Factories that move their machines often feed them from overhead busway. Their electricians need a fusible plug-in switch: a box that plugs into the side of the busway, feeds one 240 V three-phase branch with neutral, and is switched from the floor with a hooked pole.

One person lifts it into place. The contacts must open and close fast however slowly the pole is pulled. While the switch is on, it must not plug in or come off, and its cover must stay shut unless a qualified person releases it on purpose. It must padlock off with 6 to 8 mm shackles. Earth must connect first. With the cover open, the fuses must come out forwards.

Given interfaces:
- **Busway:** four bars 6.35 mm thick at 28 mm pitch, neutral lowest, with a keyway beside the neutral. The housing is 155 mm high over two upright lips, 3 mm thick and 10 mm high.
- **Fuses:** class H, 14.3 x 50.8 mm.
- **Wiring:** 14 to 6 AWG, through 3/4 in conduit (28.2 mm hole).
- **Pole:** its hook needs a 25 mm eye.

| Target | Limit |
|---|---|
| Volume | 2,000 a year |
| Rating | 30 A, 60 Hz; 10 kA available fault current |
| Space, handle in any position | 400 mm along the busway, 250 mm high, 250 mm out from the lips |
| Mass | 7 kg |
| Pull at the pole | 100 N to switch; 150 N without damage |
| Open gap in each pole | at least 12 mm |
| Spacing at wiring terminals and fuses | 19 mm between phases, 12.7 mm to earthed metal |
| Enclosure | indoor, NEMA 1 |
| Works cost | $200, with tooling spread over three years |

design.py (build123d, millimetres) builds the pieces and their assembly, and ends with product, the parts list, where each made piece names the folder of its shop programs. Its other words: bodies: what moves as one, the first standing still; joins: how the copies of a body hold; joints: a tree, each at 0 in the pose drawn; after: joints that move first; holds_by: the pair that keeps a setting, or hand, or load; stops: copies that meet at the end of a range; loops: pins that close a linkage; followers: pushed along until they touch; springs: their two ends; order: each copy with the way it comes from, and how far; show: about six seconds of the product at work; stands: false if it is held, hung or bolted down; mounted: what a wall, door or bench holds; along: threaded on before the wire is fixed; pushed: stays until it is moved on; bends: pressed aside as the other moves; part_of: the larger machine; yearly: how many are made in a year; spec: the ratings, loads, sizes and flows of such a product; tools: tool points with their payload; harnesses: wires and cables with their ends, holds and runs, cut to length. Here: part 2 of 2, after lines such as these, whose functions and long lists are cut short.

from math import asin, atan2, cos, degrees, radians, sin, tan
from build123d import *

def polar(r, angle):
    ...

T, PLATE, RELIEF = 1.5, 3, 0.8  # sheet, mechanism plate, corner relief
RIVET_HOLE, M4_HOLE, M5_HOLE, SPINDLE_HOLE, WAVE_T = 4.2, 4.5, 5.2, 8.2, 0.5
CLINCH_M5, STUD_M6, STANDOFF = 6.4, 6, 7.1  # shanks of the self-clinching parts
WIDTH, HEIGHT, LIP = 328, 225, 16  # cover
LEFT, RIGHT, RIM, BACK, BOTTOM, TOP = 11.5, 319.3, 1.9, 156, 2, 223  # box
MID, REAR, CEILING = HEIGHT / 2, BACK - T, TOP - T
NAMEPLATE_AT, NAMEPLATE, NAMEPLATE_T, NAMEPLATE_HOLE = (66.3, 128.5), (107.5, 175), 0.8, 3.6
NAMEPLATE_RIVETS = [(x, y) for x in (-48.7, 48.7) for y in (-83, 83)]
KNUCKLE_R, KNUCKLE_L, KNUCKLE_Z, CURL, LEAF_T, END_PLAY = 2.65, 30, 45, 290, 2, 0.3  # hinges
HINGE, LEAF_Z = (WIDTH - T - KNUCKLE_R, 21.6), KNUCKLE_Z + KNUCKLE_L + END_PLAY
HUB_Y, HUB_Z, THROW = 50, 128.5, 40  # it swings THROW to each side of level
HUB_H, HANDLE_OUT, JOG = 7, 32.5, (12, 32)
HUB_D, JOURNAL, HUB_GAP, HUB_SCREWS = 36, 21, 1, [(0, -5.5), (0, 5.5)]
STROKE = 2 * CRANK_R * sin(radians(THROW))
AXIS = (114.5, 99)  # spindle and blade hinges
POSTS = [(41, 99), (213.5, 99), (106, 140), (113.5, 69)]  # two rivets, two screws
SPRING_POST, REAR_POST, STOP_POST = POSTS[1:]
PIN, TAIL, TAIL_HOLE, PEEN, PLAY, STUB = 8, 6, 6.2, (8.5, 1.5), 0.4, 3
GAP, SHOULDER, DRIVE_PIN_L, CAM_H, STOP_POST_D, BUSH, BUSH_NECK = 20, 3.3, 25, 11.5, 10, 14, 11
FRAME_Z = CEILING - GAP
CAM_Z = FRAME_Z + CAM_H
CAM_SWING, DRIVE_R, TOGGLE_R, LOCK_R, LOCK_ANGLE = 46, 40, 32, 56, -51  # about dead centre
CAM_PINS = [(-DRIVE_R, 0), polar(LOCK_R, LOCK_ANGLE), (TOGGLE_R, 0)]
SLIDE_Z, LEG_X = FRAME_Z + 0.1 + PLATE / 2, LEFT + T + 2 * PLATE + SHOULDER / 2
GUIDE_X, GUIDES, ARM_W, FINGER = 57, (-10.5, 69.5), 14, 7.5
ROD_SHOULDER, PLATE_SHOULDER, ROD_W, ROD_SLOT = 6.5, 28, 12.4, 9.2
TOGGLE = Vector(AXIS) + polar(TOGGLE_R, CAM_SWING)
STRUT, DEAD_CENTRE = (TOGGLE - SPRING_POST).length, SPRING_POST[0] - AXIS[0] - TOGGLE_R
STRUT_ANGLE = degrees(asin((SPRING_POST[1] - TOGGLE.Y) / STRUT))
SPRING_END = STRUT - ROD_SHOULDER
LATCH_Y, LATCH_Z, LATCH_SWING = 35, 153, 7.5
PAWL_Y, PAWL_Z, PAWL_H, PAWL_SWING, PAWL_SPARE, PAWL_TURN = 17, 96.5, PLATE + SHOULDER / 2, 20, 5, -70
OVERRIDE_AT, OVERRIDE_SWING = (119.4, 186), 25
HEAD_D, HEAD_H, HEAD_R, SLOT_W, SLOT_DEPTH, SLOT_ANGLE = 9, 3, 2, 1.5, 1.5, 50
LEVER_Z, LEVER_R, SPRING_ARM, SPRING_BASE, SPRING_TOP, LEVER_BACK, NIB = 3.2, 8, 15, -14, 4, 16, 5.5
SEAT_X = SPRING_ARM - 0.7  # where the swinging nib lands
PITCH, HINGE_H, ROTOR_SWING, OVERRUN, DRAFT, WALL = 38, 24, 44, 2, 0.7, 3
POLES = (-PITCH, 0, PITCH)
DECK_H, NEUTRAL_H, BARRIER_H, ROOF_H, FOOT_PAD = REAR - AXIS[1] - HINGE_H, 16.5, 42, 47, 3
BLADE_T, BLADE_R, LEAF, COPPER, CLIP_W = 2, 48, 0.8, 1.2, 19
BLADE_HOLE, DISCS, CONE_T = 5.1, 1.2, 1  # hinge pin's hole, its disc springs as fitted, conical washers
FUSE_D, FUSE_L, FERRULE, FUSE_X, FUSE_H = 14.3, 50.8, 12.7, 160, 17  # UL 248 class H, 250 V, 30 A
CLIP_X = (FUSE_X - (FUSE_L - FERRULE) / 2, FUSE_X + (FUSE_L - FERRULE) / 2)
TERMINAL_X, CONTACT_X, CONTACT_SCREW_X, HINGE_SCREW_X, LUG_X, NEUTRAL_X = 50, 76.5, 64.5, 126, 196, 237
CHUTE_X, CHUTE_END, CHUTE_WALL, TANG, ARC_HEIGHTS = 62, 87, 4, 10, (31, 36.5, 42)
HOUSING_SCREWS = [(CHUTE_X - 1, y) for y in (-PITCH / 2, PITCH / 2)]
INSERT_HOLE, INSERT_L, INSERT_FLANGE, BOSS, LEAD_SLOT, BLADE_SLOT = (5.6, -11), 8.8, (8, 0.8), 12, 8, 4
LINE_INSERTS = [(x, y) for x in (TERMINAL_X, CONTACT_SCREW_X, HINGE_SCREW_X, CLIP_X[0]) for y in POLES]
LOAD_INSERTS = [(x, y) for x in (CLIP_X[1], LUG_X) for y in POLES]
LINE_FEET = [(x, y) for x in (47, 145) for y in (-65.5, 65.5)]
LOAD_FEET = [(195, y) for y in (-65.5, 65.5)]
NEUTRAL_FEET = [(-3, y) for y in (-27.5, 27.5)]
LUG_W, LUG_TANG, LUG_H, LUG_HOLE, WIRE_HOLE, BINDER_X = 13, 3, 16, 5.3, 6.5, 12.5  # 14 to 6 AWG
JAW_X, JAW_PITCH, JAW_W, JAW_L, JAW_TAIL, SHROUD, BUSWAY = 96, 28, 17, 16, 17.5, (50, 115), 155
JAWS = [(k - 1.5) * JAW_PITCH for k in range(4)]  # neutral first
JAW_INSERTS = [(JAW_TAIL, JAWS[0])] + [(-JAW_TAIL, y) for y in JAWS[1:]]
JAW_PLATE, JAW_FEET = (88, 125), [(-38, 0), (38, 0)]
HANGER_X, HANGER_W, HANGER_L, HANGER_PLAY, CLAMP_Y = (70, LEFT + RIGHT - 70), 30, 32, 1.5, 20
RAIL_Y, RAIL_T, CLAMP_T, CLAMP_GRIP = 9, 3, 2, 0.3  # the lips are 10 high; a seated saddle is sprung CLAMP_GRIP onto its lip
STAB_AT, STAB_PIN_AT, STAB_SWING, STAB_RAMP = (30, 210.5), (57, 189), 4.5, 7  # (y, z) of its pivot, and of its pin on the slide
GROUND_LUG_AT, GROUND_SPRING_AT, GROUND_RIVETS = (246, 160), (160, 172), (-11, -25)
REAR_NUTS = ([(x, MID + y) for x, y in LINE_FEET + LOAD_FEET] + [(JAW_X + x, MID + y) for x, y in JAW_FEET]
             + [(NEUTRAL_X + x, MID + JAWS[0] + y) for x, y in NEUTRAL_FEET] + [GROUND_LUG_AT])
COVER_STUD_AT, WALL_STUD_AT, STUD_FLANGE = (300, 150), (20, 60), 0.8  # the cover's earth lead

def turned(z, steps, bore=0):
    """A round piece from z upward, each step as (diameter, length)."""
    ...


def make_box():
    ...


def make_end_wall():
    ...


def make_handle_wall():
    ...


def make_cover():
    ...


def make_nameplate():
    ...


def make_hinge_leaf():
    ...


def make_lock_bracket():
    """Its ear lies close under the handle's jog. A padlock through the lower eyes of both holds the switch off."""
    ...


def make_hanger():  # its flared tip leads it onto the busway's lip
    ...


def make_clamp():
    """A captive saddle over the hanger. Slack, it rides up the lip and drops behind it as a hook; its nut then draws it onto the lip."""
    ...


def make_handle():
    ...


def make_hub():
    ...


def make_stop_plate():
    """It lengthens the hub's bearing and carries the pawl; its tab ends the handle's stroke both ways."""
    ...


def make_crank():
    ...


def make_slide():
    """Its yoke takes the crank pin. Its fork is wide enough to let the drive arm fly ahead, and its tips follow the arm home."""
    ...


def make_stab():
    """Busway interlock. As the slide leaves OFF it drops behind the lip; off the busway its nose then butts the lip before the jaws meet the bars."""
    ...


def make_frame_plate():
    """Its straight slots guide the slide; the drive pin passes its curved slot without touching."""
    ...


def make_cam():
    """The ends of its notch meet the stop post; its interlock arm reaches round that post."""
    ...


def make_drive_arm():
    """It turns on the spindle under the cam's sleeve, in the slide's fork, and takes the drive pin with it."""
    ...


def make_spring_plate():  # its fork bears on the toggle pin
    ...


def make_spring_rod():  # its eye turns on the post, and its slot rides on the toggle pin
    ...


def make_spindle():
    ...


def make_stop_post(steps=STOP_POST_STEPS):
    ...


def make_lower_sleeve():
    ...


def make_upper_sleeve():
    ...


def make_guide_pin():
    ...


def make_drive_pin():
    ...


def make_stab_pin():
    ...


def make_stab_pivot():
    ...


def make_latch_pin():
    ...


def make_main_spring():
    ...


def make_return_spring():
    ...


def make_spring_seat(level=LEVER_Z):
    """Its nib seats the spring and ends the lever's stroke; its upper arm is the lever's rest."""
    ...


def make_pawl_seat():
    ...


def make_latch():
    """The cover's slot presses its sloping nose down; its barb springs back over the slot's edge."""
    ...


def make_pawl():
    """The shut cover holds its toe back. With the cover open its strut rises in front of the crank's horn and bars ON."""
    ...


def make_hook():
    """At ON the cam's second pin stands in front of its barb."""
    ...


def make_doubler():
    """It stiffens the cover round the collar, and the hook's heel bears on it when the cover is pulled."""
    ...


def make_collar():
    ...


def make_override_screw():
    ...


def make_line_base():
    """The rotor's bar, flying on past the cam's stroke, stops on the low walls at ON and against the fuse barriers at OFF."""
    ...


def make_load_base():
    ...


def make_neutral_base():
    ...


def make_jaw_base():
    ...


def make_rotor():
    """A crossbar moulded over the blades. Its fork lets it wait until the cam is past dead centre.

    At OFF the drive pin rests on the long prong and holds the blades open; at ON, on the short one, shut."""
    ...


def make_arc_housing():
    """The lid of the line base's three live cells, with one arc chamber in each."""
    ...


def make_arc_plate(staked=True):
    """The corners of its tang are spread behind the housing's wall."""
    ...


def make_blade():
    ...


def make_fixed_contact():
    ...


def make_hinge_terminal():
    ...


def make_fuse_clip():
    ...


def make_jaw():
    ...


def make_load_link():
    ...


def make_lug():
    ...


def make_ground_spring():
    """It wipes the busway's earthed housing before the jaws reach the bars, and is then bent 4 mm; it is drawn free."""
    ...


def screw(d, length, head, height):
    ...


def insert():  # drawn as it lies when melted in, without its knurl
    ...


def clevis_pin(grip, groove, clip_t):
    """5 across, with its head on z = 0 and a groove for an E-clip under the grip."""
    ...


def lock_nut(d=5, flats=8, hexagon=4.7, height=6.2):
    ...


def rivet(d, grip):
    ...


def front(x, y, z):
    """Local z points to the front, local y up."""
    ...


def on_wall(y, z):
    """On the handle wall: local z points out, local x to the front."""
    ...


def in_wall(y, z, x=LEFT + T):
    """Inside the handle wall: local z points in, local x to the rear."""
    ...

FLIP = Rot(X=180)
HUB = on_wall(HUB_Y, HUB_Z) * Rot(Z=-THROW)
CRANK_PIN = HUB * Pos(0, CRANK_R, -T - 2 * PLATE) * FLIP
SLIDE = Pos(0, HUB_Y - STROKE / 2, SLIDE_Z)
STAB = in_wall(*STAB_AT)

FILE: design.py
STAB_PIN = Pos(Y=HUB_Y - STROKE / 2) * in_wall(*STAB_PIN_AT, LEG_X - PLATE / 2) * FLIP
PAWL = in_wall(PAWL_Y, PAWL_Z)
CAM = Pos(*AXIS, CAM_Z) * Rot(Z=CAM_SWING)
ROD = Pos(TOGGLE.X, TOGGLE.Y, CAM_Z - SHOULDER / 2) * Rot(Z=STRUT_ANGLE)
ROTOR = Pos(*AXIS, MID) * Rot(Z=180 + ROTOR_SWING)
LATCH = on_wall(LATCH_Y, LATCH_Z)
OVERRIDE = front(OVERRIDE_AT[0], 0, OVERRIDE_AT[1])
HOOK = OVERRIDE * Pos(Z=-T) * FLIP
LEVERS = [LATCH * Pos(Z=LEVER_Z), HOOK * Pos(Z=LEVER_Z), PAWL * Rot(Z=PAWL_TURN) * Pos(Z=PAWL_H)]
LABEL = front(NAMEPLATE_AT[0], 0, NAMEPLATE_AT[1])
DECK = front(0, REAR - DECK_H, MID)
PLUG = front(JAW_X, REAR, MID)
NEUTRAL = front(NEUTRAL_X, REAR - NEUTRAL_H, MID + JAWS[0])
GROUND = front(GROUND_LUG_AT[0], REAR, GROUND_LUG_AT[1])
HANGERS = [Pos(x, BACK, MID) * Rot(Y=turn) * Pos(Z=(BUSWAY + HANGER_PLAY) / 2) for turn in (0, 180) for x in HANGER_X]
LUGS = [DECK * Pos(LUG_X, y, COPPER) for y in POLES] + [NEUTRAL, GROUND]
HINGE_GRIP, BLADE_GRIP, POST_GRIP = 2 * (KNUCKLE_L + END_PLAY), BLADE_T + 2 * COPPER + DISCS, T + GAP + PLATE
HINGE_PINS = [Pos(*HINGE, MID) * Rot(X=turn) * Pos(Z=KNUCKLE_Z + (KNUCKLE_L + HINGE_GRIP) / 2) for turn in (180, 0)]
BLADE_PINS = [Pos(*AXIS, MID + z + (BLADE_GRIP + DISCS) / 2) for z in POLES]
STUDS = [front(COVER_STUD_AT[0], T, COVER_STUD_AT[1]) * FLIP, Pos(RIGHT - T, *WALL_STUD_AT) * Rot(Y=-90)]
# Seats of the M5 screws that hold the bases and the ground lug, with each screw's length
FEET = ([(DECK * Pos(*at, FOOT_PAD), 40) for at in LINE_FEET + LOAD_FEET] + [(NEUTRAL * Pos(*at, FOOT_PAD), 25) for at in NEUTRAL_FEET]
        + [(PLUG * Pos(*at, WALL), 8) for at in JAW_FEET] + [(GROUND * Pos(Z=LUG_TANG), 8)])
# Each insert, with the thickness of what its screw clamps onto its flange
TERMINALS = ([(DECK * Pos(at), (LEAF, LEAF, COPPER, COPPER + LEAF)[k // 3]) for k, at in enumerate(LINE_INSERTS)]
             + [(DECK * Pos(at), COPPER + (LEAF, LUG_TANG)[k // 3]) for k, at in enumerate(LOAD_INSERTS)]
             + [(PLUG * Pos(*at, WALL), COPPER) for at in JAW_INSERTS] + [(NEUTRAL, LUG_TANG)]
             + [(DECK * Pos(*at, ROOF_H), WALL) for at in HOUSING_SCREWS])

if __name__ == "__main__":
    guide_pin = make_guide_pin()
    m4_washer, m5_washer = turned(0, [(9, CONE_T)], bore=4.3), turned(0, [(10, WAVE_T)], bore=5.3)
    fuse = turned(-FUSE_L / 2, [(FUSE_D, FERRULE), (FUSE_D - 1, FUSE_L - 2 * FERRULE), (FUSE_D, FERRULE)])
    assembly = Compound(children=[
        Location() * make_box(),  # Box-1
        Pos(LEFT, 0, MID) * make_handle_wall(),  # Handle wall-1
        Pos(RIGHT, 0, MID) * Rot(Y=180) * make_end_wall(),  # End wall-1
        *[Pos(*HINGE, MID + s * LEAF_Z) * make_hinge_leaf() for s in (-1, 1)],  # Hinge leaf
        HUB * make_lock_bracket(),  # Lock bracket-1
        on_wall(HUB_Y, HUB_Z) * Pos(Z=-T) * make_stop_plate(),  # Stop plate-1
        *[front(x, BACK, z) * FLIP * turned(-0.9, [(CLINCH_M5, 0.9), (8.7, 2)], bore=5) for x, z in REAR_NUTS],  # Rear nut
        *[at * make_hanger() for at in HANGERS],  # Hanger
        *[at * Pos(Z=PLATE) * make_clamp() for at in HANGERS],  # Clamp
        *[at * Pos(0, CLAMP_Y, PLATE + CLAMP_T + 1.6) * lock_nut(6, 10, 5.2, 7) for at in HANGERS],  # Clamp nut
        *[at * Pos(0, CLAMP_Y, PLATE + CLAMP_T) * turned(0, [(12, 1.6)], bore=6.4) for at in HANGERS],  # Clamp washer
        *[at * Pos(Y=CLAMP_Y) * turned(0, [(STUD_M6, 25)]) for at in HANGERS],  # Clamp bolt
        Location() * make_cover(),  # Cover-1
        *[at * clevis_pin(HINGE_GRIP, 3.2, 0.6) for at in HINGE_PINS],  # Hinge pin
        *[at * Pos(Z=-HINGE_GRIP - 0.62) * turned(0, [(7, 0.6)], bore=3.2) for at in HINGE_PINS],  # Hinge clip
        LABEL * make_nameplate(),  # Nameplate-1
        *[LABEL * Pos(*at, NAMEPLATE_T) * rivet(3.5, T + NAMEPLATE_T) for at in NAMEPLATE_RIVETS],  # Nameplate rivet
        *[at * turned(0, [(6.5, STUD_FLANGE), (5, 10 - STUD_FLANGE)]) for at in STUDS],  # Earth stud
        *[at * Pos(Z=STUD_FLANGE) * lock_nut() for at in STUDS],  # Earth nut
        HOOK * make_doubler(),  # Doubler-1
        OVERRIDE * make_collar(),  # Collar-1
        OVERRIDE * Rot(Z=SLOT_ANGLE) * make_override_screw(),  # Override screw-1
        HOOK * Pos(Z=LEVER_Z) * make_hook(),  # Hook-1
        LATCH * Pos(Z=LEVER_Z) * make_latch(),  # Latch-1
        STAB * Rot(Z=STAB_SWING) * Pos(Z=LEVER_Z) * make_stab(),  # Stab-1
        LATCH * make_latch_pin(),  # Latch pin-1
        STAB * make_stab_pivot(),  # Stab pivot-1
        *[at * turned(0, [(16, 1.6)], bore=8.4) for at in (LATCH, STAB)],  # Latch washer
        PAWL * Pos(Z=PAWL_H) * make_pawl(),  # Pawl-1
        PAWL * Rot(Z=PAWL_TURN) * Pos(X=SEAT_X) * make_pawl_seat(),  # Pawl seat-1
        *[at * Pos(X=SEAT_X) * make_spring_seat() for at in (LATCH, HOOK)],  # Spring seat
        *[at * Pos(SPRING_ARM, SPRING_BASE) * Rot(X=-90) * make_return_spring() for at in LEVERS],  # Return spring
        HUB * Pos(Z=HUB_H + PLATE / 2) * make_handle(),  # Handle-1
        HUB * make_hub(),  # Hub-1
        HUB * turned(0, [(28, HUB_GAP)], bore=21.7),  # Friction washer-1
        HUB * Pos(Z=-T - 2 * PLATE) * make_crank(),  # Crank-1
        *[HUB * Pos(*at, HUB_H + PLATE) * screw(5, 25, 8.5, 5) for at in HUB_SCREWS],  # Hub screw
        *[HUB * Pos(*at, -T - 2 * PLATE) * FLIP * lock_nut() for at in HUB_SCREWS],  # Hub nut
        CRANK_PIN * guide_pin,  # Guide pin-1
        SLIDE * make_slide(),  # Slide-1
        STAB_PIN * make_stab_pin(),  # Stab pin-1
        *[SLIDE * Pos(GUIDE_X, y, -PLATE / 2) * FLIP * guide_pin for y in GUIDES],  # Guide pin
        Pos(Z=FRAME_Z - PLATE) * make_frame_plate(),  # Frame plate-1
        *[Pos(*at, FRAME_Z - PLATE) * turned(0, [(STANDOFF, PLATE + GAP)], bore=M5_HOLE) for at in POSTS[:2]],  # Spacer
        Pos(*REAR_POST, FRAME_Z - PLATE) * turned(0, [(STANDOFF, PLATE + GAP)], bore=5),  # Standoff-1
        Pos(*STOP_POST, FRAME_Z) * make_stop_post(),  # Stop post-1
        *[Pos(*at, TOP) * rivet(5, POST_GRIP) for at in POSTS[:2]],  # Post rivet
        *[Pos(*at, TOP) * m5_washer for at in POSTS[2:]],  # Post washer
        *[Pos(*at, TOP + WAVE_T) * screw(5, 10, 9.5, 2.75) for at in POSTS[2:]],  # Post screw
        Pos(*AXIS, FRAME_Z) * make_spindle(),  # Spindle-1
        CAM * FLIP * make_lower_sleeve(),  # Lower sleeve-1
        CAM * Pos(Z=SLIDE_Z - PLATE / 2 - CAM_Z) * make_drive_arm(),  # Drive arm-1
        Pos(*AXIS, CAM_Z + PLATE + PEEN[1] + 0.05) * make_upper_sleeve(),  # Upper sleeve-1
        CAM * make_cam(),  # Cam-1
        *[CAM * Pos(at) * FLIP * make_drive_pin() for at in CAM_PINS[:2]],  # Drive pin
        CAM * Pos(CAM_PINS[2]) * FLIP * guide_pin,  # Guide pin-4
        PAWL * Pos(Z=PLATE) * guide_pin,  # Guide pin-5
        ROD * make_spring_plate(),  # Spring plate-1
        ROD * Pos(X=STRUT) * Rot(Z=180) * make_spring_rod(),  # Spring rod-1
        ROD * Pos(X=PLATE_SHOULDER) * Rot(Y=90) * make_main_spring(),  # Main spring-1
        DECK * make_line_base(),  # Line base-1
        DECK * make_load_base(),  # Load base-1
        PLUG * make_jaw_base(),  # Jaw base-1
        NEUTRAL * make_neutral_base(),  # Neutral base-1
        ROTOR * make_rotor(),  # Rotor-1
        *[ROTOR * Pos(Z=z) * make_blade() for z in POLES],  # Blade
        *[DECK * Pos(AXIS[0], y) * make_hinge_terminal() for y in POLES],  # Hinge terminal
        *[at * clevis_pin(BLADE_GRIP, 4, 0.7) for at in BLADE_PINS],  # Blade pin
        *[at * Pos(Z=-BLADE_GRIP - 0.72) * turned(0, [(9, 0.7)], bore=4) for at in BLADE_PINS],  # E-clip
        *[at * turned(-DISCS, [(10, DISCS)], bore=5.2) for at in BLADE_PINS],  # Blade washer
        *[DECK * Pos(CONTACT_X, y) * make_fixed_contact() for y in POLES],  # Fixed contact
        DECK * Pos(Z=ROOF_H) * make_arc_housing(),  # Arc housing-1
        *[DECK * Pos(CHUTE_X, y, h) * make_arc_plate() for y in POLES for h in ARC_HEIGHTS],  # Arc plate
        *[DECK * Pos(x, y, COPPER) * Rot(Z=turn) * make_fuse_clip() for x, turn in zip(CLIP_X, (0, 180)) for y in POLES],  # Fuse clip
        *[DECK * Pos(FUSE_X, y, COPPER + FUSE_H) * Rot(Y=90) * fuse for y in POLES],  # Fuse
        *[DECK * Pos(CLIP_X[1], y) * make_load_link() for y in POLES],  # Load link
        *[at * make_lug() for at in LUGS],  # Lug
        *[at * Pos(BINDER_X, 0, LUG_H + 3) * turned(-12, [(6, 12)]) for at in LUGS],  # Binding screw
        *[PLUG * Pos(0, y, WALL + COPPER) * Rot(Z=180 * (x > 0)) * FLIP * make_jaw() for x, y in JAW_INSERTS],  # Jaw
        Pos(GROUND_SPRING_AT[0], BACK, GROUND_SPRING_AT[1]) * make_ground_spring(),  # Ground spring-1
        *[front(GROUND_SPRING_AT[0], REAR, GROUND_SPRING_AT[1] + z) * rivet(4, T + LEAF) for z in GROUND_RIVETS],  # Ground rivet
        *[at * insert() for at, stack in TERMINALS],  # Insert
        *[at * Pos(Z=stack) * m4_washer for at, stack in TERMINALS],  # Terminal washer
        *[at * Pos(Z=stack + CONE_T) * screw(4, 12, 8, 3.1) for at, stack in TERMINALS],  # Terminal screw
        *[at * m5_washer for at, length in FEET],  # Base washer
        *[at * Pos(Z=WAVE_T) * screw(5, length, 9.5, 3.7) for at, length in FEET[:6]],  # Base screw
        *[at * Pos(Z=WAVE_T) * screw(5, length, 9.5, 3.7) for at, length in FEET[6:8]],  # Neutral screw
        *[at * Pos(Z=WAVE_T) * screw(5, length, 9.5, 3.7) for at, length in FEET[8:]],  # Short screw
    ])


def copies(name, first, last=None):
    return [f"{name}-{k}" for k in (range(first, last + 1) if last else range(1, first + 1))]


def made(material, finish, *names, **more):
    return {n: {"folder": n.lower().replace(" ", "_"), "material": material, "finish": finish, **more} for n in names}


def bought(name, material, finish, grams, **more):
    return {"bought": name, "material": material, "finish": finish, "grams": grams, **more}


def put(what, way=None, travel=40):
    step = {"put": [what] if isinstance(what, str) else what}
    return step | ({"path": way} if isinstance(way, list) else {"from": way, "travel": travel} if way else {})


def group(name, *steps):
    return {"group": name, "steps": steps}


def screwed(first, last, travel=60):
    return [put(copies(name, first, last), FORE, travel) for name in ("Terminal washer", "Terminal screw")]


def point(place, *at):
    return tuple((place * Pos(*at)).position)


def lead(net, colour, jaw, start, terminal, end, ways, run):
    ends = {key: {"on": on, "by": "ring M4", "at": point(TERMINALS[k][0], 0, 0, TERMINALS[k][1]), "out": out, "row": FORE}
            for key, on, k, out in zip("ab", (jaw, terminal), (start, end), ways)}
    ends["b"]["after"] = "Lug-4" if net == "N" else "@switch"
    return {"name": f"Lead {net}", "after": "@plug", "ends": ends, "runs": [["a", *run, "b"]],
            "wires": [[net, "a.1", "b.1", f"AWG8 600 V {colour}", 30]]}


EAST, WEST, FORE, AFT, ABOVE, BELOW = (1, 0, 0), (-1, 0, 0), (0, -1, 0), (0, 1, 0), (0, 0, 1), (0, 0, -1)
ALONG_ROD, PAINT = (*polar(1, STRUT_ANGLE), 0), "#6b6d5c paint"

product = {
    "name": "Fusible busway plug-in switch, 30 A, 240 V",
    "yearly": 2000,
    "pieces": {
        **made("steel DC01", PAINT, "Box", "Handle wall", "End wall", "Cover", "Doubler", "Stop plate", "Lock bracket", "Hanger"),
        **made("structural steel S355", PAINT, "Hinge leaf", "Spring seat", "Pawl seat"),
        **made("mild steel S235", "bronze", "Handle"),
        **made("mild steel S235", "brass", "Latch"),
        **made("mild steel S235", "zinc steel", "Clamp", "Crank", "Frame plate", "Spring rod", "Spring plate", "Stab"),
        **made("structural steel S355", "zinc steel", "Hook", "Pawl", "Drive arm"),
        **made("structural steel S500MC", "zinc steel", "Slide"),
        **made("case-hardening steel 16MnCr5", "zinc steel", "Cam"),
        **made("steel DC01", "zinc steel", "Arc plate", set=True),
        **made("free-cutting steel 11SMnPb30", "zinc steel", "Hub", "Upper sleeve"),
        **made("cold-heading steel C10C", "zinc steel", "Guide pin", "Latch pin", "Stab pin", "Stab pivot", "Lower sleeve", set=True),
        **made("bolt steel 23MnB4", "zinc steel", "Drive pin", "Spindle", "Stop post", set=True),
        **made("cold-heading steel C10C", "brass", "Collar", "Override screw", set=True),
        **made("spring steel", "blackened steel", "Main spring", "Return spring"),
        **made("aluminium 5052-H32", "aluminium", "Nameplate"),
        **made("PBT-GF30 V0", "black plastic", "Line base", "Load base", "Jaw base", "Neutral base"),
        **made("BMC", "#8a3324 plastic", "Rotor", "Arc housing"),
        **made("copper ETP", "silver", "Blade", "Hinge terminal"),
        **made("copper ETP", "tin", "Load link"),
        **made("beryllium copper", "silver", "Jaw"),
        **made("copper CuCr1Zr", "silver", "Fixed contact", flexible=True),  # hard-rolled contact strip
        **made("phosphor bronze", "tin", "Fuse clip", "Ground spring", flexible=True),
        **made("aluminium 6101-T6", "tin", "Lug"),
        "Fuse": {"bought": "class H cartridge fuse 14x51, 250 V 30 A, 3 W", "finish": "#c9b48a plastic", "material": "vulcanised fibre", "grams": 18},
        "Earth stud": {"bought": "weld stud ISO 13918 PT M5x10", "finish": "copper", "material": "mild steel S235", "grams": 2,
                       "threads": [{"male": True, "d": 5, "pitch": 0.8, "from": (0, 0, STUD_FLANGE), "to": (0, 0, 10)}]},
        "Insert": bought(f"flanged heat-set insert M4x{INSERT_L}, flange 8, for a 5.6 hole", "brass C360", "brass", 1.3,
                         threads=[{"male": False, "d": 4, "pitch": 0.7, "from": (0, 0, 0), "to": (0, 0, -INSERT_L)}]),
        "Post screw": {"bought": "ISO7380 M5x10", "finish": "zinc steel"},
        "Spacer": bought(f"self-clinching standoff, unthreaded, 5.2 x {PLATE + GAP}", "mild steel S235", "zinc steel", 3.3),
        # spring washers are drawn as the rings that they fill
        "Terminal washer": bought("conical spring washer DIN 6796 M4", "spring steel", "zinc steel", 0.4),
        "Blade washer": bought("disc springs DIN 2093 10 x 5.2 x 0.25, three in series, 1.65 free, 48 N at 1.2", "spring steel", "blackened steel", 0.3),
        "Friction washer": bought("wave spring washer 28 x 21.7 x 0.3, 1.9 free, 60 N at 1", "spring steel", "blackened steel", 0.6),
        **{name: {"bought": size} for name, size in {
            "Clamp bolt": "STUD M6x25", "Hub screw": "ISO4762 M5x25",
            "Hub nut": "ISO7040 M5", "Earth nut": "ISO7040 M5", "Rear nut": "CLINCH M5", "Clamp nut": "ISO7040 M6",
            "Clamp washer": "ISO7089 M6", "Post washer": "DIN137 M5", "Base washer": "DIN137 M5",
            "Base screw": "ISO7045 M5x40", "Neutral screw": "ISO7045 M5x25", "Short screw": "ISO7045 M5x8",
            "Terminal screw": "ISO7045 M4x12", "Binding screw": "ISO4026 M6x12",
            "Standoff": f"STANDOFF M5x{PLATE + GAP}", "Latch washer": "ISO7089 M8", "E-clip": "DIN6799 4", "Hinge clip": "DIN6799 3.2",
            "Hinge pin": f"grooved steel clevis pin 5 x {HINGE_GRIP:g}", "Blade pin": f"grooved steel clevis pin 5 x {BLADE_GRIP:g}",
            "Post rivet": f"RIVET 5x{POST_GRIP:g}",
            "Nameplate rivet": f"RIVET 3.5x{T + NAMEPLATE_T:g}", "Ground rivet": f"RIVET 4x{T + LEAF:g}"}.items()},
    },
    "bodies": {
        "box": ["Box-1"],
        "handle": ["Handle-1", "Hub-1", "Crank-1", "Guide pin-1", *copies("Hub screw", 2), *copies("Hub nut", 2)],
        "slide": ["Slide-1", "Stab pin-1", *copies("Guide pin", 2, 3)],
        "stab": ["Stab-1"],
        "cam": ["Cam-1", "Lower sleeve-1", "Drive arm-1", "Guide pin-4", *copies("Drive pin", 2)],
        "rod": ["Spring rod-1"],
        "spring plate": ["Spring plate-1"],
        "rotor": ["Rotor-1", *copies("Blade", 3)],
        "latch": ["Latch-1"],
        "pawl": ["Pawl-1"],
        "cover": ["Cover-1", "Nameplate-1", *copies("Nameplate rivet", 4), "Collar-1", "Spring seat-2", "Return spring-2",
                  "Doubler-1", "Earth stud-1", "Earth nut-1"],
        "override": ["Override screw-1", "Hook-1"],
    },
    "joins": [
        *[[c, "Box-1", "weld"] for c in ("Handle wall-1", "End wall-1", *copies("Hanger", 4))],  # spot welds; the two studs are stud-welded
        *[[c, "End wall-1", "weld"] for c in (*copies("Hinge leaf", 2), "Earth stud-2")],
        *[[c, "Handle wall-1", "weld"] for c in ("Lock bracket-1", "Spring seat-1", "Stop plate-1", "Pawl seat-1")],
        *[[c, "Cover-1", "weld"] for c in ("Spring seat-2", "Doubler-1", "Earth stud-1")],
        *[[c, "Box-1", "press"] for c in copies("Rear nut", 11)],  # these nuts, studs and standoffs are self-clinching
        *[[f"Clamp bolt-{k}", f"Hanger-{k}", "press"] for k in range(1, 5)],
        *[[c, "Frame plate-1", "press"] for c in ("Standoff-1", *copies("Spacer", 2))],
        *[[c, "Frame plate-1", "stake"] for c in ("Spindle-1", "Stop post-1")],
        *[[c, "Handle wall-1", "stake"] for c in ("Latch pin-1", "Stab pivot-1")],
        ["Guide pin-1", "Crank-1", "stake"], ["Guide pin-5", "Stop plate-1", "stake"],
        ["Collar-1", "Cover-1", "stake"], ["Override screw-1", "Hook-1", "stake"],
        *[[c, "Slide-1", "stake"] for c in ("Stab pin-1", *copies("Guide pin", 2, 3))],
        *[[c, "Cam-1", "stake"] for c in ("Lower sleeve-1", "Guide pin-4", *copies("Drive pin", 2))],
        *[[c, f"{base} base-1", "press"] for base, first, last in (  # knurled and melted in, not pressed cold
            ("Line", 1, 12), ("Load", 13, 18), ("Jaw", 19, 22), ("Neutral", 23, 23), ("Line", 24, 25)) for c in copies("Insert", first, last)],
        *[[c, "Arc housing-1", "stake"] for c in copies("Arc plate", 9)],
        *[["Rotor-1", c, "overmould"] for c in copies("Blade", 3)],
        *[[f"Fuse clip-{k + 1}", f"Fuse-{k % 3 + 1}", "snap"] for k in range(6)],
    ],
    "joints": [
        {"name": "handle", "type": "hinge", "on": "box", "moves": "handle", "at": point(HUB, 0, 0, 0), "axis": WEST,
         "range": [0, 2 * THROW], "holds_by": ["Friction washer-1", "Hub-1"]},
        {"name": "slide", "type": "slide", "on": "box", "moves": "slide", "at": point(SLIDE, GUIDE_X, 0, 0), "axis": AFT, "range": [0, STROKE]},
        {"name": "stab", "type": "hinge", "on": "box", "moves": "stab", "at": point(STAB, 0, 0, LEVER_Z), "axis": WEST, "range": [0, STAB_SWING]},
        {"name": "cam", "type": "hinge", "on": "box", "moves": "cam", "at": (*AXIS, CAM_Z), "axis": BELOW, "range": [0, 2 * CAM_SWING]},
        {"name": "rod", "type": "hinge", "on": "box", "moves": "rod", "at": point(ROD, STRUT, 0, 0), "axis": ABOVE,
         "range": [0, -2 * STRUT_ANGLE]},
        {"name": "spring plate", "type": "slide", "on": "rod", "moves": "spring plate", "at": point(ROD, PLATE_SHOULDER, 0, 0), "axis": ALONG_ROD,
         "range": [0, STRUT - DEAD_CENTRE + (ROD_SLOT - PIN) / 2]},
        {"name": "rotor", "type": "hinge", "on": "box", "moves": "rotor", "at": (*AXIS, MID), "axis": BELOW,
         "range": [-OVERRUN, ROTOR_SWING + OVERRUN]},
        {"name": "latch", "type": "hinge", "on": "box", "moves": "latch", "at": point(LATCH, 0, 0, LEVER_Z), "axis": EAST, "range": [0, LATCH_SWING]},
        {"name": "cover", "type": "hinge", "on": "box", "moves": "cover", "at": (*HINGE, MID), "axis": ABOVE, "range": [0, 174],
         "after": {"latch": LATCH_SWING}, "holds_by": ["Latch-1", "Cover-1"]},  # at ON the override must be turned too
        {"name": "pawl", "type": "hinge", "on": "box", "moves": "pawl", "at": point(PAWL, 0, 0, PAWL_H), "axis": EAST,
         "range": [-PAWL_SPARE, PAWL_SWING]},
        {"name": "override", "type": "hinge", "on": "cover", "moves": "override", "at": point(OVERRIDE, 0, 0, 0), "axis": FORE,
         "range": [0, OVERRIDE_SWING], "after": {"handle": 2 * THROW}},  # at OFF, where it is not needed, the slide lies under the hook
    ],
    "stops": [{"joint": joint, "at": at, "between": pair} for joint, ends, pair in (
        ("handle", (0, 2 * THROW), ["Crank-1", "Stop plate-1"]),
        ("cam", (0, 2 * CAM_SWING), ["Cam-1", "Stop post-1"]),
        ("rotor", (-OVERRUN, ROTOR_SWING + OVERRUN), ["Rotor-1", "Line base-1"]),
        ("latch", (0, LATCH_SWING), ["Latch-1", "Spring seat-1"]),
        ("pawl", (-PAWL_SPARE, PAWL_SWING), ["Pawl-1", "Pawl seat-1"]),
        ("override", (0, OVERRIDE_SWING), ["Hook-1", "Spring seat-2"])) for at in ends],
    "loops": [
        {"between": ["slide", "handle"], "type": "slot", "at": point(CRANK_PIN, 0, 0, SHOULDER / 2), "axis": EAST, "along": ABOVE},
    ],
    "followers": [
        {"joint": "cam", "between": ["Drive arm-1", "Slide-1"], "pushed": True},  # past dead centre the spring throws it ahead
        {"joint": "rotor", "between": ["Rotor-1", "Drive pin-1"], "pushed": True},
        {"joint": "rod", "between": ["Spring rod-1", "Guide pin-4"], "pushed": True},
        {"joint": "spring plate", "between": ["Spring plate-1", "Guide pin-4"], "toward": -1},
        {"joint": "stab", "between": ["Stab-1", "Stab pin-1"], "pushed": True},
        {"joint": "pawl", "between": ["Pawl-1", "Cover-1"], "toward": 1},
    ],
    "bends": [[f"Fixed contact-{k}", f"Blade-{k}"] for k in (1, 2, 3)],
    "springs": [
        {"copy": "Main spring-1", "from": ["rod", point(ROD, SPRING_END, 0, 0)], "to": ["spring plate", point(ROD, PLATE_SHOULDER, 0, 0)]},
        *[{"copy": f"Return spring-{k}", "from": [seat, point(at, SPRING_ARM, SPRING_BASE)], "to": [lever, point(at, SPRING_ARM, SPRING_TOP)]}
          for k, seat, lever, at in zip((1, 2, 3), ("box", "cover", "box"), ("latch", "override", "pawl"), LEVERS)],
    ],
    "harnesses": [  # each ring lies under its washer or nut; no gap is drawn for it
        *[lead(f"L{k + 1}", colour, f"Jaw-{k + 2}", 19 + k, f"Fixed contact-{k + 1}", k, (WEST, WEST),
               [83, (23, 133, MID + (POLES[k] + JAWS[k + 1]) / 2)]) for k, colour in enumerate(("black", "red", "blue"))],
        lead("N", "white", "Jaw-1", 18, "Lug-4", 22, (EAST, WEST), [108]),
        {"name": "Cover earth", "after": "Clamp nut-4", "runs": [{"via": ["a", 150, "b"], "cover": "sleeve"}],
         "wires": [["PE", "a.1", "b.1", "AWG10 flex green-yellow"]],
         "ends": {key: {"on": f"Earth stud-{k + 1}", "by": "ring M5", "at": point(STUDS[k], 0, 0, STUD_FLANGE), "out": out, "row": row}
                  for k, (key, out, row) in enumerate((("a", BELOW, AFT), ("b", ABOVE, WEST)))}},
    ],
    "order": [
        put("Box-1"), put(copies("Rear nut", 11), AFT),
        put("Handle wall-1", WEST), put("End wall-1", EAST), put(copies("Hinge leaf", 2), EAST),
        put(["Lock bracket-1", "Spring seat-1"], WEST), put(["Stop plate-1", "Pawl seat-1"], EAST), put("Earth stud-2", WEST),
        *[group(f"hanger {k}", put(f"Hanger-{k}"), put(f"Clamp bolt-{k}", BELOW if k < 3 else ABOVE)) for k in range(1, 5)],
        *[put(f"@hanger {k}", AFT) for k in range(1, 5)],
        put("Ground spring-1", AFT), put(copies("Ground rivet", 2), AFT),
        put("Latch washer-1", WEST), put("Return spring-1", [(0, 0, 8), (0, -30, 0)]), put("Latch-1", FORE, 60), put("Latch pin-1", WEST),
        group("strut", put("Spring plate-1"), put("Main spring-1", ALONG_ROD, 70), put("Spring rod-1", ALONG_ROD, 100)),
        group("cam", put("Cam-1"), put("@strut", BELOW), put(["Lower sleeve-1", "Guide pin-4", *copies("Drive pin", 2)], BELOW)),
        group("mechanism", put("Frame plate-1"), put(["Standoff-1", *copies("Spacer", 2)], BELOW), put(["Spindle-1", "Stop post-1"], ABOVE),
              put("Slide-1", ABOVE, 60), put(copies("Guide pin", 2, 3), BELOW), put("Stab pin-1", WEST), put("Stab-1", WEST),
              put("Crank-1", WEST), put("Guide pin-1", EAST), put("Drive arm-1", ABOVE), put("@cam", ABOVE), put("Upper sleeve-1", ABOVE)),
        put("@mechanism", [(0, 0, -T - STUB - 0.2), (0, -210, 0)]),
        put("Latch washer-2", FORE), put("Stab pivot-1", [(12, 0, 0), (0, -45, 0)]), put("Friction washer-1", WEST), put("Hub-1", WEST),
        put("Return spring-3", [(0, *polar(8, 90 + PAWL_TURN)), (0, 0, -30)]), put("Pawl-1", [(0, *polar(22, 180 + PAWL_TURN)), (0, -50, 0)]),
        put("Guide pin-5", EAST),
        put(copies("Post washer", 2), ABOVE), put(copies("Post screw", 2), ABOVE), put(copies("Post rivet", 2), ABOVE),
        put("Handle-1", WEST), put(copies("Hub screw", 2), WEST), put(copies("Hub nut", 2), EAST),
        # the leads go under these screws before the plug is mounted
        group("plug", put("Jaw base-1"), put(copies("Insert", 19, 22), FORE), put(copies("Jaw", 4), FORE, 60), *screwed(19, 22)),
        put("@plug", FORE, 210), put(copies("Base washer", 9, 10), FORE), put(copies("Short screw", 2), FORE),
        group("rotor", put(copies("Blade", 3)), put("Rotor-1", AFT),  # moulded round the blades, not slid on
              put(copies("Hinge terminal", 3), AFT), put(copies("Blade washer", 3), EAST), put(copies("Blade pin", 3), ABOVE, 12),
              put(copies("E-clip", 3), EAST)),
        group("switch", put("Line base-1"), put(copies("Insert", 12) + copies("Insert", 24, 25), FORE, 60),
              put(copies("Fixed contact", 3), FORE, 60), *screwed(4, 6), put("@rotor", FORE, 60),
              put(copies("Fuse clip", 3), FORE), *screwed(7, 12)),
        put("@switch", [(0, -12.5, 0), (0, 0, -9), (0, -170, 0)]),
        put(copies("Base washer", 4), FORE), put(copies("Base screw", 4), FORE, 60), *screwed(1, 3),
        group("load", put("Load base-1"), put(copies("Insert", 13, 18), FORE), put(copies("Load link", 3), FORE),
              put(copies("Fuse clip", 4, 6) + copies("Lug", 3), FORE), *screwed(13, 18)),
        put("@load", FORE, 170), put(copies("Base washer", 5, 6), FORE), put(copies("Base screw", 5, 6), FORE, 60),
        group("neutral", put("Neutral base-1"), put("Insert-23", FORE)),
        put("@neutral", FORE, 170), put(copies("Base washer", 7, 8), FORE), put(copies("Neutral screw", 2), FORE),
        put("Lug-4", FORE), *screwed(23, 23),
        put("Lug-5", FORE), put("Base washer-11", FORE), put("Short screw-3", FORE), put(copies("Binding screw", 5), FORE),
        group("chute", put("Arc housing-1"), put(copies("Arc plate", 9), EAST)),
        put("@chute", FORE, 120), *screwed(24, 25), put(copies("Fuse", 3), FORE, 120),
        put(copies("Clamp", 2), ABOVE), put(copies("Clamp washer", 2), ABOVE), put(copies("Clamp nut", 2), ABOVE),
        put(copies("Clamp", 3, 4), BELOW), put(copies("Clamp washer", 3, 4), BELOW), put(copies("Clamp nut", 3, 4), BELOW),
        put("Earth nut-2", WEST),

        group("cover", put("Cover-1"), put(["Spring seat-2", "Doubler-1", "Earth stud-1"], AFT), put("Earth nut-1", AFT),
              put("Nameplate-1", FORE), put(copies("Nameplate rivet", 4), FORE),
              put("Collar-1", FORE), put("Return spring-2", [(0, 0, -8), (30, 0, 0)]), put("Hook-1", WEST), put("Override screw-1", FORE)),
        put("@cover", FORE, 80),  # its slot turns the latch aside
        put("Hinge pin-1", BELOW, 70), put("Hinge pin-2", ABOVE, 70), put(copies("Hinge clip", 2), EAST),
    ],
    "show": [
        {"move": {"latch": LATCH_SWING}, "seconds": 0.3}, {"move": {"cover": 115}, "seconds": 1.5},
        {"move": {"cover": 0}, "seconds": 1.5}, {"move": {"latch": 0}, "seconds": 0.2},
        {"move": {"handle": 2 * THROW}, "seconds": 1.4}, {"move": {"handle": 0}, "seconds": 1.4},
    ],
    "stands": False, "mounted": copies("Hanger", 4) + copies("Clamp", 4), "part_of": "plug-in busway",
    "spec": {
        "volts": 240, "amps": 30, "hz": 60, "ka": 10, "watts_lost": 14, "cooling": "AN", "ip": 20, "grams": 6200,
        "size": [None, None, HEIGHT], "loads": [{"joint": "handle", "newtons": 150}],
        "mates": [*[[f"Fuse clip-{k}", "holder 14x51", point(DECK, FUSE_X, y, COPPER + FUSE_H), EAST] for k, y in enumerate(POLES, 1)],
                  ["Fuse-1", "fuse 14x51"], ["Jaw-1", "busway conductor 6.35 thick"], ["Hanger-1", "busway housing"], ["Box-1", "conduit 3/4 in"]],
        "swap": {"pull": FORE, "grip": "Box-1", "release": "handle at OFF, clamp nuts slack, upper clamps lifted", "live": False, "tools": True},
        "work": [{"drive": "handle", "by": "arm", "out": "rotor", "travel": ROTOR_SWING, "newtons": 1100}],
    },
}
